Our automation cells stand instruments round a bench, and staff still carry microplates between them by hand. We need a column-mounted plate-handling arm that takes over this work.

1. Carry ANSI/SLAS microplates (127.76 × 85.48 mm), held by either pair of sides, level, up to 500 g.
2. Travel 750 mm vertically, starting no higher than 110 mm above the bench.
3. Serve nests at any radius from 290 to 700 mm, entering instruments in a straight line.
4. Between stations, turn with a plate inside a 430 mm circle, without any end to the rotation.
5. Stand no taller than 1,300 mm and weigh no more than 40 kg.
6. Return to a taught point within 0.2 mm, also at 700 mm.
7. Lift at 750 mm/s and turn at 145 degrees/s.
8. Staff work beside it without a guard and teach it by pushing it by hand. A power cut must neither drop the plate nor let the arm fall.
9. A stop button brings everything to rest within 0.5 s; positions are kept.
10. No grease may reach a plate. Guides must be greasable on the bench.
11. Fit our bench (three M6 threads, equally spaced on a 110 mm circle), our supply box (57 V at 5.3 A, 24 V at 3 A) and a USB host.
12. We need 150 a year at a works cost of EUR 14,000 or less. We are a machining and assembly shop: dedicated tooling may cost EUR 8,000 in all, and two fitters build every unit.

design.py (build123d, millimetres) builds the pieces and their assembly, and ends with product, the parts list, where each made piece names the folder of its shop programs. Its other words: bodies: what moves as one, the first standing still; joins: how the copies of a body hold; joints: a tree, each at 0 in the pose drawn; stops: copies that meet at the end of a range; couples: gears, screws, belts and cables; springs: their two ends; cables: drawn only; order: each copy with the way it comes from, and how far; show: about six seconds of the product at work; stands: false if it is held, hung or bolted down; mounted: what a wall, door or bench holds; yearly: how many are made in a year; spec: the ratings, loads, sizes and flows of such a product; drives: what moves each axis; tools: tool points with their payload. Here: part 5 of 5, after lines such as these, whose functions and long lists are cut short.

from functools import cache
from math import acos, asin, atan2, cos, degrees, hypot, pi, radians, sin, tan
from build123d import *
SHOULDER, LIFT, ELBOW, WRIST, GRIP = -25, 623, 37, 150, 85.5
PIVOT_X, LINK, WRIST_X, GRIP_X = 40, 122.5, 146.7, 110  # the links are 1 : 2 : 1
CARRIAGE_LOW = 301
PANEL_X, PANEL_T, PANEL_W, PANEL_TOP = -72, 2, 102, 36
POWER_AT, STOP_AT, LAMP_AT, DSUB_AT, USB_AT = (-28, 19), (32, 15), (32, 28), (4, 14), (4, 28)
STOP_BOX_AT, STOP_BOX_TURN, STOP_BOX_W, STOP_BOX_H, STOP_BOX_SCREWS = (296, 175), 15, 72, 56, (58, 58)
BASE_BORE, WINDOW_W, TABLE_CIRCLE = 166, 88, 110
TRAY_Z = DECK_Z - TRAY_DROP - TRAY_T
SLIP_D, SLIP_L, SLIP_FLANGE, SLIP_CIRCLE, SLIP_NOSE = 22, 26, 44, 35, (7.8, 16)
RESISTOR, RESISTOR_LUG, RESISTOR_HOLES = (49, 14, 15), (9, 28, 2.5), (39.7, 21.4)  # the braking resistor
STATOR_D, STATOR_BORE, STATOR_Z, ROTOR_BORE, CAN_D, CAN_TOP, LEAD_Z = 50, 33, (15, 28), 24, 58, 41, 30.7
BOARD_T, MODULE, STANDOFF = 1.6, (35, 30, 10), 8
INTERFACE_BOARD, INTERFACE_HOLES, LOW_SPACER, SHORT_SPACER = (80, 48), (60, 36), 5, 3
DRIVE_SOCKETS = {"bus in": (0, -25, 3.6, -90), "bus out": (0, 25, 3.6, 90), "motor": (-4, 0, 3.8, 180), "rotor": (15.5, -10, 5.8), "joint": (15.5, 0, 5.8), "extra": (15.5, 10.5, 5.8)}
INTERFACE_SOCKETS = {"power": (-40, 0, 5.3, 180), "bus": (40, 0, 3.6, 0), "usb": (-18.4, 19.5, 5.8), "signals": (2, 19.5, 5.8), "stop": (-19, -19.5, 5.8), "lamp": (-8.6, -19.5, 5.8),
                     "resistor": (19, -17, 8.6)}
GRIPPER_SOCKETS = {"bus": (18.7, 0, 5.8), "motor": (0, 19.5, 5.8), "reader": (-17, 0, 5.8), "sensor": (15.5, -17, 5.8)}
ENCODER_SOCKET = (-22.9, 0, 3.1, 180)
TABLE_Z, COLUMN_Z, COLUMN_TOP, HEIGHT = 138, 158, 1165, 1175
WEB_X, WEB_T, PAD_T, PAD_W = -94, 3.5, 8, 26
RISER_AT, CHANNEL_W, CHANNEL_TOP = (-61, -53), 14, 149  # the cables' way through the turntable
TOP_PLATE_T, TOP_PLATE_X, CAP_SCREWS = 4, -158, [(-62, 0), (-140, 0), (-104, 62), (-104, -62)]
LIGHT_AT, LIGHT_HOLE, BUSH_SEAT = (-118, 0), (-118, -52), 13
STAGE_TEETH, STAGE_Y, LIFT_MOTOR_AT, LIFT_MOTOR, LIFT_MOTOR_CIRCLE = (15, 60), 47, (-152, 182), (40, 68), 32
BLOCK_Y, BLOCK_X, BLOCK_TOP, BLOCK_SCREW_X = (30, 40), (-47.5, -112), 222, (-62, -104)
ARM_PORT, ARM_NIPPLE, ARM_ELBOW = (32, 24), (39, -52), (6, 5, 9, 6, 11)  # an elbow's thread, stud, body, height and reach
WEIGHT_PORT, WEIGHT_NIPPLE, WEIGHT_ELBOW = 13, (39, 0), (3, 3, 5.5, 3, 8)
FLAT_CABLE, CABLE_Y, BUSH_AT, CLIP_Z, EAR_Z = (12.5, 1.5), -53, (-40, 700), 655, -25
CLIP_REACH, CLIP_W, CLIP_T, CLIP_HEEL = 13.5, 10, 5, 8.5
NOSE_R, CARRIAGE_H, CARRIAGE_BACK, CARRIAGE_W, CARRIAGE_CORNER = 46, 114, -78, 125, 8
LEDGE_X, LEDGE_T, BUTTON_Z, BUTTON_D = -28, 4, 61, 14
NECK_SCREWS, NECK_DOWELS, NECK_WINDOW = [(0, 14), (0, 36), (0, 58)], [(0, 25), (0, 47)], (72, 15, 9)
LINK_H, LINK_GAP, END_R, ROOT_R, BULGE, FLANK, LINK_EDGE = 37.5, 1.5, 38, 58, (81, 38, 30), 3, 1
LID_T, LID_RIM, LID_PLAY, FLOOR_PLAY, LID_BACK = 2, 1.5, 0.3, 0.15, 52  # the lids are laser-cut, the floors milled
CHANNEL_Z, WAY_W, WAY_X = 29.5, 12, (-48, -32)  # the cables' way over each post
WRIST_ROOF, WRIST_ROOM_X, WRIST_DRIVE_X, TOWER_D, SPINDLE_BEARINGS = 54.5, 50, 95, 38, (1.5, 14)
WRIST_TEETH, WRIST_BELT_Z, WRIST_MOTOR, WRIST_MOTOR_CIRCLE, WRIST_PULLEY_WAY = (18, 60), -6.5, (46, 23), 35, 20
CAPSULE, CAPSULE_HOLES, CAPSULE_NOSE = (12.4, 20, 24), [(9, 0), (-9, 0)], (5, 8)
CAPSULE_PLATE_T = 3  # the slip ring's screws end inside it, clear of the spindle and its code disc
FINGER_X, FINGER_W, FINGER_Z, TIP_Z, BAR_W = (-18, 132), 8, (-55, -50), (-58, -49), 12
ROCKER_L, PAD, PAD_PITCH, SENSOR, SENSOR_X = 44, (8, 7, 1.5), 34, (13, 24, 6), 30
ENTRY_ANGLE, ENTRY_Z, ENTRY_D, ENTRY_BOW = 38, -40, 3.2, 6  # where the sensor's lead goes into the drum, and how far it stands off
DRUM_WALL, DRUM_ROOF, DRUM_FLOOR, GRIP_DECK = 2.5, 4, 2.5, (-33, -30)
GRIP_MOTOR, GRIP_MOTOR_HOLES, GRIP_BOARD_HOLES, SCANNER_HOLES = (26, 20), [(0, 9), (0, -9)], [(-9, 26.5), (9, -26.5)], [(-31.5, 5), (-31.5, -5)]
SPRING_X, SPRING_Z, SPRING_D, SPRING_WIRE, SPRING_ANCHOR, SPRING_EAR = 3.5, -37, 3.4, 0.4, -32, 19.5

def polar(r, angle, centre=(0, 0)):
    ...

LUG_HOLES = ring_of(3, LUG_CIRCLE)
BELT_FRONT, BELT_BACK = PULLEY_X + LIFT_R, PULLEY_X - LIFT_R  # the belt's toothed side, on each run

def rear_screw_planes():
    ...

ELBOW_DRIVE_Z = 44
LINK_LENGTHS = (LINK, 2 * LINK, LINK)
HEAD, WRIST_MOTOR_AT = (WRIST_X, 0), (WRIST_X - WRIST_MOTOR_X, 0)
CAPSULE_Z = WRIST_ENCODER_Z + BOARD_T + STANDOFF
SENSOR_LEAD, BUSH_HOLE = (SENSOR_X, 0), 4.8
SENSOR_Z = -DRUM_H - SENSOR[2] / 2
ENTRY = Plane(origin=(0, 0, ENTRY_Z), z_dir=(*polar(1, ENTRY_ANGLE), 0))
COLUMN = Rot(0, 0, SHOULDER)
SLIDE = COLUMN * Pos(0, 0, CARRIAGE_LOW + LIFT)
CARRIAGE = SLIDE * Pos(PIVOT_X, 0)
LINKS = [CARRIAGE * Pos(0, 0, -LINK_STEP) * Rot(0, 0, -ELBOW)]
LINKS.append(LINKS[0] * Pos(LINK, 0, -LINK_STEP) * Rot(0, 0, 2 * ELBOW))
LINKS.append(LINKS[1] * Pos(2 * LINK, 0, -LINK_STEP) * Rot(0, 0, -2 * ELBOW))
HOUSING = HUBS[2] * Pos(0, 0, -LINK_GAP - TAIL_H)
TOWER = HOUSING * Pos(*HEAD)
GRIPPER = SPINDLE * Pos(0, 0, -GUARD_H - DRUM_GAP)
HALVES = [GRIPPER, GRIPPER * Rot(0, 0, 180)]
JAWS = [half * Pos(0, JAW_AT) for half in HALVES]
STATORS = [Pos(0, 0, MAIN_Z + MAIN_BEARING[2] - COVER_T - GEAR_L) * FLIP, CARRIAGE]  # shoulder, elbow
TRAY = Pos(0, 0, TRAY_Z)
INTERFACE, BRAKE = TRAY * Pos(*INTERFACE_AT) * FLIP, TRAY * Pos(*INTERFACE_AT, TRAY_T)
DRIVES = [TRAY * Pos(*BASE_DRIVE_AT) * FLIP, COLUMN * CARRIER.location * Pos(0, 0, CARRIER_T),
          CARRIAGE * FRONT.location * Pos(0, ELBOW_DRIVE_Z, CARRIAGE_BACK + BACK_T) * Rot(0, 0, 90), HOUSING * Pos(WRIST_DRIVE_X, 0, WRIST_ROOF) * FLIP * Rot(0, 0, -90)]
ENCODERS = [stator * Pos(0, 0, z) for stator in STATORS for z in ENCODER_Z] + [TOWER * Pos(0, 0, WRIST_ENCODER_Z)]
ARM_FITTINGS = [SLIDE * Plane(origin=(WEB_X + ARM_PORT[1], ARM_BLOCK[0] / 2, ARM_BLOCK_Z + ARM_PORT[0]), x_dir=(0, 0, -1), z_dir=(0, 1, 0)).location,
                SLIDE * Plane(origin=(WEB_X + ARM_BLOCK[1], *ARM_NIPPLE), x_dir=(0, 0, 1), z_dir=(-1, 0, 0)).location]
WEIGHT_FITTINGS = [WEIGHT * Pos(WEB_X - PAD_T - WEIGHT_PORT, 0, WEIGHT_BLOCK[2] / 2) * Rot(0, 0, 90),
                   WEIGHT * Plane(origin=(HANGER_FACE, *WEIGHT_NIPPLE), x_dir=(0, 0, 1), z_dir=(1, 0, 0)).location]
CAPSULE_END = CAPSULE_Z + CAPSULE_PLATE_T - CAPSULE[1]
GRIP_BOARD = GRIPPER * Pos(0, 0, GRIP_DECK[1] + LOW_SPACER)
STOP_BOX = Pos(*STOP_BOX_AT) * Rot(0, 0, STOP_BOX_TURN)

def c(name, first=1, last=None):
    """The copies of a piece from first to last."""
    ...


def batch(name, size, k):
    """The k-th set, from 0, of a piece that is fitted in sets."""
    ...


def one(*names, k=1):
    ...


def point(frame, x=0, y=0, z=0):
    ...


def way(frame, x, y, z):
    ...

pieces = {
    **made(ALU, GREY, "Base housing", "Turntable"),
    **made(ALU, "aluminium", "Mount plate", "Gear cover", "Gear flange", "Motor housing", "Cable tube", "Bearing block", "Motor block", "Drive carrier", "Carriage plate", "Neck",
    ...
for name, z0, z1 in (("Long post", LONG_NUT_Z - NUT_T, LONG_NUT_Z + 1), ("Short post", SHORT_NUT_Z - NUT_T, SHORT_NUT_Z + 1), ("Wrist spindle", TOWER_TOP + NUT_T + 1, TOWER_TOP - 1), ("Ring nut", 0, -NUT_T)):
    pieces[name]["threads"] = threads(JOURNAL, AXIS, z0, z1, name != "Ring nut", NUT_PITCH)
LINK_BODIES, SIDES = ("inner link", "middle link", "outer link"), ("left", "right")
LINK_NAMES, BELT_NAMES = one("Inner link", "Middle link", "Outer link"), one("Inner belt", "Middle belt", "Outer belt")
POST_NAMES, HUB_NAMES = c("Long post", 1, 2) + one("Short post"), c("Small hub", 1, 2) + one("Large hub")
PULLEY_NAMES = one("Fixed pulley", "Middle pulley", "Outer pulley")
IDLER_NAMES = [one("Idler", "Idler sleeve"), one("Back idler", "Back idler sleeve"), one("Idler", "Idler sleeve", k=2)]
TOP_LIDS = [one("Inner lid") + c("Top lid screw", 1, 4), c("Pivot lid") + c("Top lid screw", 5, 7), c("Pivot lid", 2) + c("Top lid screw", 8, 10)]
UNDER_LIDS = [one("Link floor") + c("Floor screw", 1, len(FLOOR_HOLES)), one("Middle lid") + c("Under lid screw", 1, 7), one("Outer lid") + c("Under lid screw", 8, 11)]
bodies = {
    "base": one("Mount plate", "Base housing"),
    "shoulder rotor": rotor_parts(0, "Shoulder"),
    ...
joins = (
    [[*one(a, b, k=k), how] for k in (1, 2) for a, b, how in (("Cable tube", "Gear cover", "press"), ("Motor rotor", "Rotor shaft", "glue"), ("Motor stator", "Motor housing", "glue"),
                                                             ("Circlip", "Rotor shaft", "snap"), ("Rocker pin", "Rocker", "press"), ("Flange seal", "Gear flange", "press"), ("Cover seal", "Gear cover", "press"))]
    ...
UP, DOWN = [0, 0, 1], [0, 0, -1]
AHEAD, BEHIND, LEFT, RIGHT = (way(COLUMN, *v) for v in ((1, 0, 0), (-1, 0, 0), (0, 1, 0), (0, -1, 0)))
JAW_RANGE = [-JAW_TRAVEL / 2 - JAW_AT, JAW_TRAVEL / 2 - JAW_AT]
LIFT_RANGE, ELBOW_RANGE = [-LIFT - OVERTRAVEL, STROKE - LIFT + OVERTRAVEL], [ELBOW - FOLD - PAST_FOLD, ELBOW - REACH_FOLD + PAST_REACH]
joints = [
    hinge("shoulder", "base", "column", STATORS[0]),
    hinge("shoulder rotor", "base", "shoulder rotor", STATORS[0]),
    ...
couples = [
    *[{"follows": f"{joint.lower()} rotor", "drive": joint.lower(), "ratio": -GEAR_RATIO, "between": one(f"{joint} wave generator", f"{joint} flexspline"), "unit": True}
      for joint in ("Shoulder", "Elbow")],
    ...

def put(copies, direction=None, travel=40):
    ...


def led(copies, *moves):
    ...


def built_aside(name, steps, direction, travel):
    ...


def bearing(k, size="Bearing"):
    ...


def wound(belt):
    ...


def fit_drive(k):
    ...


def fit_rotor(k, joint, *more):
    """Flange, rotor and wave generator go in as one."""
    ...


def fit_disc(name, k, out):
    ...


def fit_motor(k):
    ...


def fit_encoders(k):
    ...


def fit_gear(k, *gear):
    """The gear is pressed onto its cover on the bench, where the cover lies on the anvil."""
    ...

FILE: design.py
def link_steps(k):
    n = k + 1
    hub = [put([HUB_NAMES[k]]), put(bearing(5 + 2 * k), UP, 15), put(c("Post spacer", n), DOWN, 30), put(c("Preload shim", n), DOWN, 15), put(bearing(6 + 2 * k), DOWN, 15),
           put(c("Hub dowel", n), DOWN, 15)]
    idler = [put(c("Eccentric", n)), put(IDLER_NAMES[k], UP, 20)]
    return [put([LINK_NAMES[k]]), put([POST_NAMES[k]], DOWN), put(batch("Post screw", 4, k), UP), *built_aside(f"hub {n}", hub, DOWN, 70),
            *built_aside(f"idler {n}", idler, DOWN, 30), put(c("Idler screw", n), DOWN)]


def hang_link(k, *closing):
    return [*built_aside(LINK_BODIES[k], link_steps(k), DOWN, 60), put(batch("Hub screw", 6, k - 1), DOWN), put([PULLEY_NAMES[k]], DOWN), *closing,
            put(UNDER_LIDS[k][:1], DOWN), put(UNDER_LIDS[k][1:], DOWN)]


def finger_steps(k):
    inward = way(HALVES[k], 0, -1, 0)
    return [put(one(f"{SIDES[k].title()} finger")), put(c("Rocker", k + 1), inward, 10), put(c("Rocker pin", k + 1), UP, 15), put(batch("Finger pad", 2, k), inward, 10)]


lift_drive = [
    put(one("Bearing block")), put(bearing(1, "Foot bearing"), LEFT, 15), put(one("Drive shaft"), RIGHT, 100), put(one("Key"), AHEAD, 10), put(one("Drive pulley"), LEFT, 100),
    *built_aside("motor block", [put(one("Motor block")), put(bearing(2, "Foot bearing"), RIGHT, 15)], LEFT, 40),
    put(one("Stage pulley"), LEFT, 30), put(one("Set screw"), AHEAD, 10),
    *built_aside("lift motor", [put(one("Lift motor", "Lift motor shaft")), put(one("Motor pulley"), LEFT, 20)], RIGHT, 30), put(c("Lift motor screw", 1, 4), LEFT), wound("Stage belt-1"),
    put(c("Buffer", 1, 2) + c("Buffer", 5), UP, 15)]
# The flexspline's own rim (80 h6) centres the main bearing's bore, and every other seat between it and the circular spline is a light press fit.
turntable = [
    put(one("Turntable")), put(c("Dowel", 1, 2) + c("Block dowel", 1, 4), UP, 15), put(one("Buffer post"), UP, 15), put(c("Buffer", 6), UP, 15), *built_aside("lift drive", lift_drive, UP, 20), put(c("Block screw", 1, 4), DOWN),
    put(one("Cable duct"), DOWN, 20), *fit_gear(1, "Shoulder flexspline"), put(c("Shoulder gear screw", 1, 8), DOWN),
    put(one("Main bearing inner ring", "Main bearing outer ring"), DOWN, 100), put(c("Bearing screw", 11, 20), DOWN)]
# The circular spline is screwed to its flange on the bench. Both go into the base, warmed to 60 C, and the motor is closed. While the base is still warm the turntable
# is lowered, led by the cable tube, with the rotor turned by hand until the teeth have meshed on both sides.
shoulder = [
    *fit_rotor(0, "Shoulder", put(one("Shoulder circular spline"), UP, 25), put(batch("Spline screw", 8, 0), DOWN), put(one("Pilot O-ring"), UP, 30)), *fit_motor(0),
    *built_aside("turntable", turntable, UP, 100), put(c("Bearing screw", 1, 10), DOWN, 130), *fit_encoders(0)]
tray = [
    put(one("Board tray")), put(one("Braking resistor"), UP, 10), put(c("Resistor screw", 1, 2), UP, 20),
    put(one("Shoulder slip ring", "Shoulder slip ring rotor"), DOWN, 30), put(c("Slip ring screw", 1, 3), DOWN), put(one("Shoulder drive sleeve"), UP, 15),
    put(c("Low spacer", 1, 4), DOWN), put(one("Interface board"), DOWN), put(c("Board screw", 1, 4), DOWN), *fit_drive(0)]
OUT, IN = [-1, 0, 0], [1, 0, 0]
panel = [
    put(one("Connector panel")), put(one("Power socket", "Stop socket", "USB socket"), IN, 20), put(one("Power socket nut", "Stop socket nut"), OUT, 15),
    put(c("Socket screw", 1, 2), OUT, 15), put(one("Signal socket"), OUT, 15), put(c("Jack post", 1, 2), OUT, 15), put(one("Stop lamp"), OUT, 15)]
slider = [
    put(one("Arm block")), put(c("Grease elbow", 1), LEFT), put(one("Carriage plate"), AHEAD), put(c("Arm block screw", 1, 4), AHEAD), put(one("Grease nipple"), AHEAD),
    put(c("Grease elbow", 2), BEHIND), put(c("Cable clamp", 2), AHEAD), put(c("Clamp screw", 2), BEHIND)]
hanger = [put(one("Weight block")), put(c("Small elbow", 1), UP, 10), put(one("Hanger"), BEHIND), put(c("Hanger screw", 1, 4), BEHIND), put(c("Small elbow", 2), AHEAD, 10)]
column = [
    put(one("Column")), put(one("Loop bush"), AHEAD, 10),
    {"group": "carrier", "steps": [put(one("Drive carrier")), *fit_drive(1)]}, led(["@carrier"], *([far * v for v in to] for far, to in ((8, BEHIND), (48, LEFT), (100, BEHIND)))),
    put(c("Carrier screw", 1, 2), BEHIND, 90), put(one("Arm rail"), UP, 950), put(c("Arm rail screw", 1, 14), AHEAD, 70), put(one("Weight rail"), BEHIND, 100), put(c("Weight rail screw", 1, 11), BEHIND, 100),
    *built_aside("hanger", hanger, UP, 800), led(one("Cable clamp"), [5 * v for v in AHEAD], [0, 0, 530]), put(one("Clamp screw"), BEHIND, 30), *built_aside("slider", slider, UP, 320)]
# The belt goes in while both clamps are off. Its ends are laid in the hanger at the open back; the yoke is screwed on through the web.
head = [
    *built_aside("top pulley", [put(one("Idler shaft")), put(one("Top pulley", "Top pulley sleeve"), LEFT, 90)], UP, 100),
    put(c("Lock washer", 1, 2), BEHIND, 90), put(c("Lock screw", 1, 2), BEHIND, 90), {"put": one("Lift belt"), "in_place": "threaded"},
    put(one("Belt clamp"), BEHIND, 70), put(c("Belt clamp screw", 1, 4), BEHIND, 70), put(one("Yoke"), UP, 260), put(c("Yoke screw", 1, 6), BEHIND, 130),
    put(one("Counterweight"), UP, 850), put(c("Weight screw", 1, 4), BEHIND, 70), put(one("Small nipple"), BEHIND, 70),
    *built_aside("top plate", [put(one("Top plate")), put(c("Buffer", 3, 4) + c("Buffer", 7, 8) + one("Light bush"), DOWN, 15), put(one("Status light"), UP, 10)], UP, 30),
    put(c("Top plate screw", 1, 4), UP), put(c("Jack screw", 1, 2), UP, 60)]
carriage = [
    *built_aside("neck", [put(one("Neck")), put(c("Dowel", 3, 4), AHEAD, 20)], AHEAD, 20), put(one("Carriage bracket"), AHEAD, 20), put(c("Neck screw", 1, 3), AHEAD), *fit_drive(2),
    *fit_rotor(1, "Elbow"), put(one("Fixed pulley"), DOWN),
    *fit_gear(2, "Elbow flexspline", "Elbow circular spline", "Elbow bearing inner ring", "Elbow bearing outer ring"), put(batch("Spline screw", 8, 1), UP),
    *fit_motor(1), *fit_encoders(1),
    *built_aside("carriage cover", [put(one("Carriage cover")), put(c("Insert", 1, 4), DOWN, 20), put(one("Teach button"), AHEAD, 25)], UP, 120), led(c("Cover screw", 1, 4), [0, 0, -90], [200 * v for v in AHEAD])]

# The outer belt slides straight up the grooves of hub and pulley, before the nut and the collar that stand under it.
# The inner link stands on a block while its belt is laid round the fixed pulley; its floor comes after. The harness is drawn in link by link.
arm = [
    *built_aside("inner link", [*link_steps(0), put(one("Stop pin"), UP, 15), put(one("Stop sleeve"), UP, 10)], DOWN, 45), wound(BELT_NAMES[0]),
    put(UNDER_LIDS[0][:1], DOWN), led(UNDER_LIDS[0][1:], [0, 0, -60], [200 * v for v in AHEAD]), put(c("Elbow gear screw", 1, 8), DOWN),
    put(one("Idler plug"), DOWN, 10), *hang_link(1, put(c("Ring nut", 1), DOWN), wound(BELT_NAMES[1])),
    *hang_link(2, put(c("Ring nut", 3), DOWN), put([BELT_NAMES[2]], DOWN), put(c("Ring nut", 2), DOWN), put(one("Belt collar"), DOWN, 25))]
# The top lids go on when the harness lies in the pivots and the belts are timed.
lids = [step for top in TOP_LIDS for step in (put(top[:1], UP, 10), put(top[1:], UP, 15))]
capsule = [put(one("Capsule plate")), put(one("Wrist slip ring", "Wrist slip ring rotor"), UP), put(c("Capsule screw", 1, 2), UP), put(one("Wrist drive sleeve"), DOWN, 15)]
wrist_frame = [
    put(one("Wrist frame")), put(bearing(11), UP, 25), put(one("Bearing spacer"), UP, 20), put(c("Preload shim", 4), UP, 20), put(one("Spindle spacer"), UP, 20), put(bearing(12), UP, 15),
    put(one("Wrist spindle"), DOWN, 50), put(c("Ring nut", 4), UP), wound("Wrist belt-1"),
    *built_aside("wrist motor", [put(one("Wrist motor", "Wrist motor shaft")), put(one("Wrist pulley"), DOWN, 15)], UP, 40), put(c("Wrist motor screw", 1, 3), DOWN),
    put(one("Bearing retainer"), UP), put(c("Retainer pillar", 1, 2), UP), put(c("Encoder board", 5), UP), put(c("Encoder pillar", 5, 6), UP), *fit_disc("Shaft magnet-3", 4, UP),
    *built_aside("capsule", capsule, UP, 40), put(c("Encoder screw", 5, 6), UP)]
deck = [
    put(one("Gripper deck")), put(c("Spring pin", 1, 2), DOWN, 15), put(one("Gripper motor", "Gripper motor shaft"), UP, 25), put(one("Barcode reader", "Cable bush"), UP, 15), put(c("Deck screw", 1, 4), DOWN, 20),
    put(c("Jaw rail", 1, 2), DOWN, 20), put(c("Jaw rail screw", 1, 8), DOWN, 20), *[put(c("Jaw block", k + 1), way(HALVES[k], 0, -1, 0), 40) for k in (0, 1)],
    put(c("Jaw spring", 1, 2), DOWN, 20), put(one("Pinion"), DOWN, 15),
    *[step for k in (1, 2) for step in built_aside(f"jaw {k}", [put(c("Jaw", k)), put(c("Spring pin", k + 2), UP, 15)], DOWN, 20)], put(c("Jaw screw", 1, 8), DOWN, 20),
    put(c("Low spacer", 5, 6), UP, 15), put(one("Gripper board"), UP, 25), put(c("Board screw", 5, 6), UP, 20)]
wrist = [
    *built_aside("wrist housing", [put(one("Wrist housing")), *fit_drive(3)], DOWN, 70), put(batch("Hub screw", 6, 2), DOWN),
    *built_aside("wrist frame", wrist_frame, DOWN, 60), put(c("Frame screw", 1, 7), DOWN), put(one("Belt guard"), DOWN), put(c("Guard screw", 1, 4), DOWN),
    put(one("Gripper drum"), DOWN), put(c("Drum screw", 1, 4), DOWN, 60), put(one("Scanner window"), way(GRIPPER, -1, 0, 0), 10),
    *built_aside("gripper deck", deck, DOWN, 50), put(one("Lead sleeve"), way(GRIPPER, *ENTRY.z_dir), 10),
    put(one("Gripper floor"), DOWN), put(c("Gripper screw", 1, 4), DOWN), put(one("Plate sensor", "Green lamp", "Red lamp"), DOWN), put(c("Sensor screw", 1, 2), DOWN),
    *[step for k, side in enumerate(SIDES) for step in built_aside(f"{side} finger", finger_steps(k), DOWN, 20)], put(c("Finger screw", 1, 4), DOWN)]
robot = [
    put(one("Base housing")), *shoulder,
    put(c("Tray pillar", 1, 4), DOWN, 100), *built_aside("tray", tray, DOWN, 60), put(c("Tray screw", 1, 4), DOWN, 50), *built_aside("panel", panel, OUT, 40), put(c("Panel screw", 1, 4), OUT),
    *built_aside("column", column, UP, 110), put(c("Column screw", 1, 4), DOWN), *head, *carriage, *arm, *wrist, *lids,
    put(one("Top cap"), UP, 20), put(c("Cap screw", 1, 4), UP, 20), put(one("Rear cover"), BEHIND, 30),
    *[put(batch("Rear cover screw", 3, k), way(COLUMN * plane.location, 0, 0, 1), 15) for k, plane in enumerate(rear_screw_planes())], put(one("Grease cap"), AHEAD, 10)]
order = [
    put(one("Mount plate")), *built_aside("robot", robot, UP, 20),
    *[led(c(name, k + 1), [0, 0, 20], [8 * x / 5, 8 * y / 5, 0]) for k, (x, y) in enumerate(LUG_HOLES) for name in ("Lug washer", "Lug screw")],
    put(one("Power plug", "Stop plug"), OUT, 20), put(one("Stop box", "Stop box lid", "Stop collar", "Stop button") + c("Stop box screw", 1, 4), UP, 20)]


# Cables
#
# The supply box stands apart, and mains, fuse and earth end in it. Its rails come in by the 8-pin socket to the interface board:
#   57 V, 5.3 A for the motors: through a 4 A slow fuse, on the bus to the four servo modules (shoulder, lift, elbow, wrist).
#   24 V, 3 A for logic: through a 1 A fuse, on the bus to the modules and the gripper board, which makes its own 5 V and 3.3 V.
#     The user's socket has 24 V behind a 0.5 A fuse.
#   3.3 V, made on the interface board, for its USB to CANopen bridge and its inputs. Each module feeds its own encoders with 5 V.
# The bus has twelve cores. Of 0.22 mm2: two for 57 V, one for 24 V, three returns. Of 0.09 mm2: CAN high and low, two stop channels,
#   and the barcode reader's RS232 pair. They are single PTFE cores of fine strands with no jacket, so a pivot winds the bundle
#   and twists no core; in each link they lie in a slack bow. The lift's rolling loop is a flat high-flex cable of the same cores.
#   Interface board, shoulder drive, slip ring, lift drive, rolling loop, elbow drive, the hollow pivots, wrist drive, slip ring, gripper board.
#   The shoulder's slip ring gives three circuits of 2 A to the 57 V and three to its return; the wrist's carries no 57 V.
#   The bus's plugs are 2 mm thick and 7 deep: a finished harness is drawn through tubes and posts with its plug lengthwise.
# Each motor hangs on its own drive's "motor" socket; its encoders on "rotor" and "joint", and they commutate it. No axis has a brake.
#   Shoulder, elbow and wrist have both; each motor is commutated from its own rotor.
#   The code discs' poles are 1.3 mm wide, so the field of one has died away long before the next.
#   The status light is on the lift drive's "extra" socket, the teach button on the elbow drive's.
#   The gripper board's bridge holds the motor at 0.07 A, which is 22 N; plate sensor and barcode reader have their sockets on that board.
# The stop button gives a stop of category 1. Its two contacts are read by the interface board, which has every drive brake at its peak
#   torque; the lift, the slowest, stands in 0.3 s. Each contact also feeds a timer of its own, without software, that drops its stop channel
#   0.4 to 0.6 s later. The channels open the safe torque off inputs of every module, and two switches in the gripper bridge's supply; logic stays powered.
# On each board, sockets with unlike pins have unlike pin counts, so no lead fits where it would do harm.

BEND = 3.4  # diameters


def lead(d, *legs, finish="black rubber"):
    """A cable along legs (body, frame, corners), bent round each corner."""
    corners = [(body, (frame * Pos(*at)).position) for body, frame, *places in legs for at in places]
    ways = [(b[1] - a[1]).normalized() for a, b in zip(corners, corners[1:])]
    through = [(*corners[0], ways[0])]
    for (body, corner), before, after in zip(corners[1:], ways, ways[1:]):
        turn = radians(before.get_angle(after))
        start, inward, steps = corner - before * BEND * d * tan(turn / 2), after - before * cos(turn), 1 + int(turn / 0.8)
        for angle in [turn * k / steps for k in range(steps + 1)] if turn > 0.01 else ():
            side = inward.normalized()
            through.append((body, start + (before * sin(angle) + side * (1 - cos(angle))) * BEND * d, before * cos(angle) + side * sin(angle)))
        through += [(body, corner, before)] if turn <= 0.01 else []
    through.append((*corners[-1], ways[-1]))
    return {"d": d, "finish": finish, "through": [[body, [round(v, 2) for v in at], [round(v, 4) for v in heading]] for body, at, heading in through]}


def out_of(body, board, socket, length):
    """The leg from a board's socket, straight out of it."""
    x, y, z, *facing = socket
    heading = Vector(*polar(1, facing[0])) if facing else Vector(0, 0, 1)
    return body, board, Vector(x, y, z) - heading * 2, Vector(x, y, z) + heading * length


def into(*leg):
    body, board, end, outside = out_of(*leg)
    return body, board, outside, end


FLOOR, BLUE, GREY_LEAD = Pos(), "#2f5fa8 plastic", "#8b8f94 plastic"
INTERFACE_CARD, CARDS = INTERFACE * Pos(0, 0, LOW_SPACER), [drive * Pos(0, 0, MODULE[2]) for drive in DRIVES]
BUS_D, LOOP_LENGTH = 3.5, 402  # of the rolling loop's two straight legs together; its bend is listed on the column
CARD_BODIES = ("base", "column", "carriage", "wrist housing")
LEAD_HOLE, BEHIND_WEB, LIGHT_Z = -STATOR_D / 2, WEB_X - WEB_T - 2, COLUMN_TOP + TOP_PLATE_T + 1.7


def to_drive(k, socket, length):
    return into(CARD_BODIES[k], CARDS[k], DRIVE_SOCKETS[socket], length)


def from_drive(k, length):
    return out_of(CARD_BODIES[k], CARDS[k], DRIVE_SOCKETS["bus out"], length)


def to_interface(socket, length):
    return into("base", INTERFACE_CARD, INTERFACE_SOCKETS[socket], length)


def to_gripper(socket, length):
    return into("gripper", GRIP_BOARD, GRIPPER_SOCKETS[socket], length)


def through_link(k):
    """Along the link's floor, in a slack bow except in the inner link, up through its deck, and down into its post."""
    low, rise, over = 5 if k == 0 else LID_T + 2, LINK_LENGTHS[k] - 40, CHANNEL_Z + 3
    bow = [(16, 0, low), (rise / 2, -rise / 8, low), (rise - 18, 0, low)] if k else []
    return LINK_BODIES[k], LINKS[k], (-1.5, 0, low + 20), (-1.5, 0, low), *bow, (rise, 0, low), (rise, 0, over), (LINK_LENGTHS[k], 0, over), (LINK_LENGTHS[k], 0, over - 20)


def rolling_loop():
    """Down the web, round a half circle of 14 thicknesses' radius, and up the carriage plate's ear."""
    near, far = WEB_X + FLAT_CABLE[1] / 2, BELT_FRONT + FLAT_CABLE[1] / 2
    r, centre = (far - near) / 2, ((near + far) / 2, (CLIP_Z + CARRIAGE_LOW + LIFT + EAR_Z - LOOP_LENGTH) / 2)
    return [["column", point(COLUMN, x, CABLE_Y, z), way(COLUMN, -sin(radians(angle)), 0, cos(radians(angle)))] for angle in range(180, 361, 30) for x, z in [polar(r, angle, centre)]]


def lift_cable():
    """Its ends are slit into single cores."""
    thick, near, far = FLAT_CABLE[1], WEB_X + FLAT_CABLE[1] / 2, BELT_FRONT + FLAT_CABLE[1] / 2
    fixed = lead(thick, from_drive(1, 15), ("column", COLUMN, (BEHIND_WEB - 8, BUSH_AT[0], 390), (BEHIND_WEB - 8, *BUSH_AT), (-86, *BUSH_AT),
                                            (near, CABLE_Y, CLIP_Z + 12), (near, CABLE_Y, CLIP_Z - CLIP_W)))
    moving = lead(thick, ("carriage", SLIDE, (far, CABLE_Y, EAR_Z - CLIP_W), (far, CABLE_Y, 20), (-45.9, CABLE_Y, 52), (-45.9, CABLE_Y, NECK_WINDOW[0]), (-45.9, 3.3, NECK_WINDOW[0]),
                          (-4.7, 3.3, NECK_WINDOW[0]), (-4.7, 41, NECK_WINDOW[0])), to_drive(2, "bus in", 16))
    return {**fixed, "through": fixed["through"] + rolling_loop() + moving["through"]}


base_cables = [
    lead(4, ("base", FLOOR, (PANEL_X + 12, *POWER_AT), (-45, *POWER_AT), (-45, 10, 20)), to_interface("power", 16)),
    lead(2.5, ("base", FLOOR, (PANEL_X + 16, *USB_AT), (-32, *USB_AT), (-24, 12, 14)), to_interface("usb", 16), finish=GREY_LEAD),
    lead(3, ("base", FLOOR, (PANEL_X + 10, *DSUB_AT), (-38, *DSUB_AT), (-15, 20, 9)), to_interface("signals", 21), finish=GREY_LEAD),
    lead(2.5, ("base", FLOOR, (PANEL_X + 10, *STOP_AT), (-45, *STOP_AT)), to_interface("stop", 15), finish="#d8b400 plastic"),
    lead(1.5, ("base", FLOOR, (PANEL_X + 8, *LAMP_AT), (-56, *LAMP_AT), (-30, 40, 20)), to_interface("lamp", 10), finish=GREY_LEAD),
    lead(2.5, ("base", BRAKE, *[(x, y, RESISTOR[2] / 2) for x, y in ((RESISTOR[0] / 2, 0), (34, 0), (34, 20), (5, 31.5))], (5, 31.5, -30)), to_interface("resistor", 13.4), finish="#c9552d plastic"),
    lead(BUS_D, out_of("base", INTERFACE_CARD, INTERFACE_SOCKETS["bus"], 12), to_drive(0, "bus in", 2)),
    lead(BUS_D, from_drive(0, 16), ("base", TRAY, (0, -41, -20), (0, -SLIP_D / 2, -20))),
    lead(3, ("base", STATORS[0], (LEAD_HOLE, 0, LEAD_Z), (-48, 0, LEAD_Z), (-30, 46, 44), (2, 50, 54), (24, 46, 80)), to_drive(0, "motor", 20), finish=BLUE),
    *[lead(1.5, out_of("base", ENCODERS[k], ENCODER_SOCKET, 10), ("base", FLOOR, (-22 + 5 * k, -42, 50), (-20 + 5 * k, -48, 11 + 2 * k), (50, -22, 11 + 2 * k)), to_drive(0, socket, 12), finish=GREY_LEAD)
      for k, socket in enumerate(("rotor", "joint"))]]
column_cables = [
    lead(BUS_D, ("column", COLUMN, (0, 0, TRAY_Z + SLIP_NOSE[1]), (0, 0, 143.5), (RISER_AT[0] - 2.5, RISER_AT[1] - 2.3, 143.5), (RISER_AT[0] - 2.5, RISER_AT[1] - 2.3, 190), (-115, -51, 190)),
         to_drive(1, "bus in", 20)),
    lift_cable(),
    lead(3, ("column", COLUMN, (-139, BLOCK_Y[0] - LIFT_MOTOR[1], 176), (-139, -50, 176), (-117, -45, 176), (-113, -44, 240), (-113, -27, 262)),
         to_drive(1, "motor", 23), finish=BLUE),
    lead(1.5, ("column", COLUMN, (-139, BLOCK_Y[0] - LIFT_MOTOR[1], 188), (-139, -50, 188), (-124, -60, 188), (-121.5, -69.5, 240)), to_drive(1, "rotor", 6.2), finish=GREY_LEAD),
    lead(1.5, ("column", COLUMN, (LIGHT_AT[0], -40, LIGHT_Z), (*LIGHT_HOLE, LIGHT_Z), (*LIGHT_HOLE, 1130), (BEHIND_WEB, -66, 1080), (BEHIND_WEB, -66, 400), (-121.5, -69.5, 340)),
         to_drive(1, "extra", 6.2), finish=GREY_LEAD)]
grease_lines = [  # nylon tubes from the nipples to the guide blocks
    lead(4, ("carriage", ARM_FITTINGS[0], (ARM_ELBOW[4], 0, ARM_ELBOW[3]), (ARM_ELBOW[4] + 12, 0, ARM_ELBOW[3])),
         ("carriage", ARM_FITTINGS[1], (ARM_ELBOW[4] + 12, 0, ARM_ELBOW[3]), (ARM_ELBOW[4], 0, ARM_ELBOW[3])), finish="white plastic"),
    lead(3, ("counterweight", WEIGHT_FITTINGS[0], (WEIGHT_ELBOW[4], 0, WEIGHT_ELBOW[3]), (WEIGHT_NIPPLE[0], 0, WEIGHT_ELBOW[3])),
         ("counterweight", WEIGHT_FITTINGS[1], (WEIGHT_ELBOW[4], 0, WEIGHT_ELBOW[3])), finish="white plastic")]
arm_cables = [
    lead(3, ("carriage", CARRIAGE, (LEAD_HOLE, 0, LEAD_Z)), to_drive(2, "motor", ELBOW_DRIVE_Z - 4 - LEAD_Z), finish=BLUE),
    lead(1.5, out_of("carriage", ENCODERS[2], ENCODER_SOCKET, 6), ("carriage", CARRIAGE, (-29, 10, 51)), to_drive(2, "rotor", 15), finish=GREY_LEAD),
    lead(1.5, out_of("carriage", ENCODERS[3], ENCODER_SOCKET, 6), to_drive(2, "joint", 7), finish=GREY_LEAD),
    lead(1.5, ("carriage", CARRIAGE, (NOSE_R - 17.2, 0, BUTTON_Z), (21, 0, BUTTON_Z), (8, -17, BUTTON_Z + 2), (-20, -14, BUTTON_Z + 2)), to_drive(2, "extra", 10), finish=GREY_LEAD),
    lead(BUS_D, from_drive(2, 14), ("carriage", CARRIAGE, (-46.4, -39, 84), (0, 0, 84), (0, 0, 62)), *[through_link(k) for k in range(3)],
         ("wrist housing", HOUSING, (0, 0, 3.5), (WRIST_ROOM_X + 3, 0, 3.5)), to_drive(3, "bus in", 14)),
    lead(3, ("wrist housing", HOUSING, (WRIST_MOTOR_AT[0] - WRIST_MOTOR[0] / 2, 0, 12), (64, 0, 12), (66, -21, 26)), to_drive(3, "motor", 18), finish=BLUE),
    lead(1.5, ("wrist housing", HOUSING, (*polar(WRIST_MOTOR[0] / 2, 165, WRIST_MOTOR_AT), 20), (68, 9, 20), (70, 15.5, 32)), to_drive(3, "rotor", 6.7), finish=GREY_LEAD),
    lead(1.5, out_of("wrist housing", ENCODERS[4], ENCODER_SOCKET, 8), ("wrist housing", HOUSING, (109, 12, 31)), to_drive(3, "joint", 8), finish=GREY_LEAD),
    lead(2.5, from_drive(3, 4), ("wrist housing", TOWER, (-14, 0, 52), (0, 0, 52), (0, 0, CAPSULE_Z + CAPSULE_PLATE_T + 1.5))),
    lead(2.5, ("gripper", TOWER, (0, 0, CAPSULE_END - CAPSULE_NOSE[1])), ("gripper", GRIPPER, (0, 0, -7)), to_gripper("bus", 12.2)),
    lead(1.2, ("gripper", GRIPPER, (0, GRIP_MOTOR[0] / 2, -13)), to_gripper("motor", 6.2), finish=BLUE),
    lead(1.2, ("gripper", GRIPPER, (-26.5, 0, GRIP_DECK[1] + 11), (-26.5, 0, -12)), to_gripper("reader", 7.2), finish=GREY_LEAD)]
outside_cables = [
    lead(1.5, ("gripper", GRIPPER, (SENSOR_X + 3.5, SENSOR[1] / 2, SENSOR_Z), *[(*polar(END_R + ENTRY_BOW, ENTRY_ANGLE), z) for z in (SENSOR_Z, ENTRY_Z)],
               (*polar(30.7, ENTRY_ANGLE), ENTRY_Z), (24.2, 8, ENTRY_Z), (*SENSOR_LEAD, ENTRY_Z), (*SENSOR_LEAD, -11)), to_gripper("sensor", 8.2)),
    lead(7, ("base", FLOOR, (PANEL_X - 62, *POWER_AT), (-175, *POWER_AT), (-215, 10, 4), (-200, 110, 4))),
    lead(4.5, ("base", FLOOR, (PANEL_X - 38, *STOP_AT), (-140, *STOP_AT), (-130, 120, 30), (40, 150, 42), (170, 142, 18)), ("base", STOP_BOX, (-85, 0, 15), (-STOP_BOX_W / 2 - 16, 0, 15)))]
cables = outside_cables + base_cables + column_cables + arm_cables + grease_lines

product = {
    "name": "KX-2 750 plate-handling robot",
    "yearly": 150,
    "pieces": pieces,
    "bodies": bodies,
    "joins": joins,
    "joints": joints,
    "couples": couples,
    "stops": [*[{"joint": "lift", "at": end, "between": ["Carriage plate-1", name]} for end, name in zip(LIFT_RANGE, ("Buffer-1", "Buffer-3"))],
              *[{"joint": "counterweight", "at": -end, "between": ["Counterweight-1", name]} for end, name in zip(LIFT_RANGE, ("Buffer-7", "Buffer-5"))],
              *[{"joint": "elbow", "at": end, "between": one("Stop sleeve", "Carriage bracket")} for end in ELBOW_RANGE],
              *[{"joint": "grip", "at": end, "between": one("Jaw", "Gripper floor")} for end in JAW_RANGE]],
    "springs": [{"copy": f"Jaw spring-{k + 1}", "from": ["gripper", point(HALVES[k], SPRING_X, SPRING_ANCHOR + 1, SPRING_Z)],
                 "to": [body, point(JAWS[k], SPRING_X, SPRING_EAR - 1, SPRING_Z)]} for k, body in enumerate(("left jaw", "right jaw"))],
    # The grip's 22 N are shared by the two fingers; without power the jaw springs and the gearhead keep 8.5 N on each.
    "drives": [
        {"joint": "shoulder", "by": one("Motor stator", "Motor rotor"), "rated": 7.3, "peak": 14.5, "speed": 145, "brake": False},
        {"joint": "lift", "by": one("Lift motor", "Lift motor shaft"), "rated": 21.7, "peak": 43.3, "speed": 750, "brake": False},
        {"joint": "elbow", "by": one("Motor stator", "Motor rotor", k=2), "rated": 5.7, "peak": 11.3, "speed": 84, "brake": False},
        {"joint": "wrist", "by": one("Wrist motor", "Wrist motor shaft"), "rated": 0.61, "peak": 1.22, "speed": 500, "brake": False},
        {"joint": "grip", "by": one("Gripper motor", "Gripper motor shaft"), "rated": 22, "peak": 22, "speed": 47, "brake": False}],
    "tools": [{"on": "Left finger-1", "at": point(GRIPPER, GRIP_X, 0, sum(TIP_Z) / 2), "payload_kg": 0.5}],
    "cables": cables,
    "order": order,
    "stands": False,
    "mounted": one("Mount plate"),
    "show": [{"move": {"wrist": -WRIST, "elbow": -30, "grip": 15}, "seconds": 1}, {"move": {"lift": -480, "shoulder": -25}, "seconds": 1.2},
             {"move": {"elbow": 3}, "seconds": 0.8}, {"move": {"grip": 0}, "seconds": 0.4}, {"move": {"elbow": -50, "lift": -440}, "seconds": 1},
             {"move": {"shoulder": 110, "lift": 60}, "seconds": 1.3}, {"move": {"elbow": 3, "wrist": 90 - WRIST}, "seconds": 0.8}, {"move": {"grip": 15}, "seconds": 0.4}],
    "spec": {"grams": 32400, "size": [None, None, HEIGHT], "volts": 57, "watts": 300, "mates": [["Mount plate-1", f"holes {TABLE_CIRCLE * sin(pi / 3):.1f}"]],
             "loads": [{"joint": "shoulder", "newton_metres": 14.5}, {"joint": "lift", "newtons": 43.3}, {"joint": "elbow", "newton_metres": 11.3},
                       {"joint": "wrist", "newton_metres": 1.22}, {"joint": "grip", "newtons": 22}]},
}
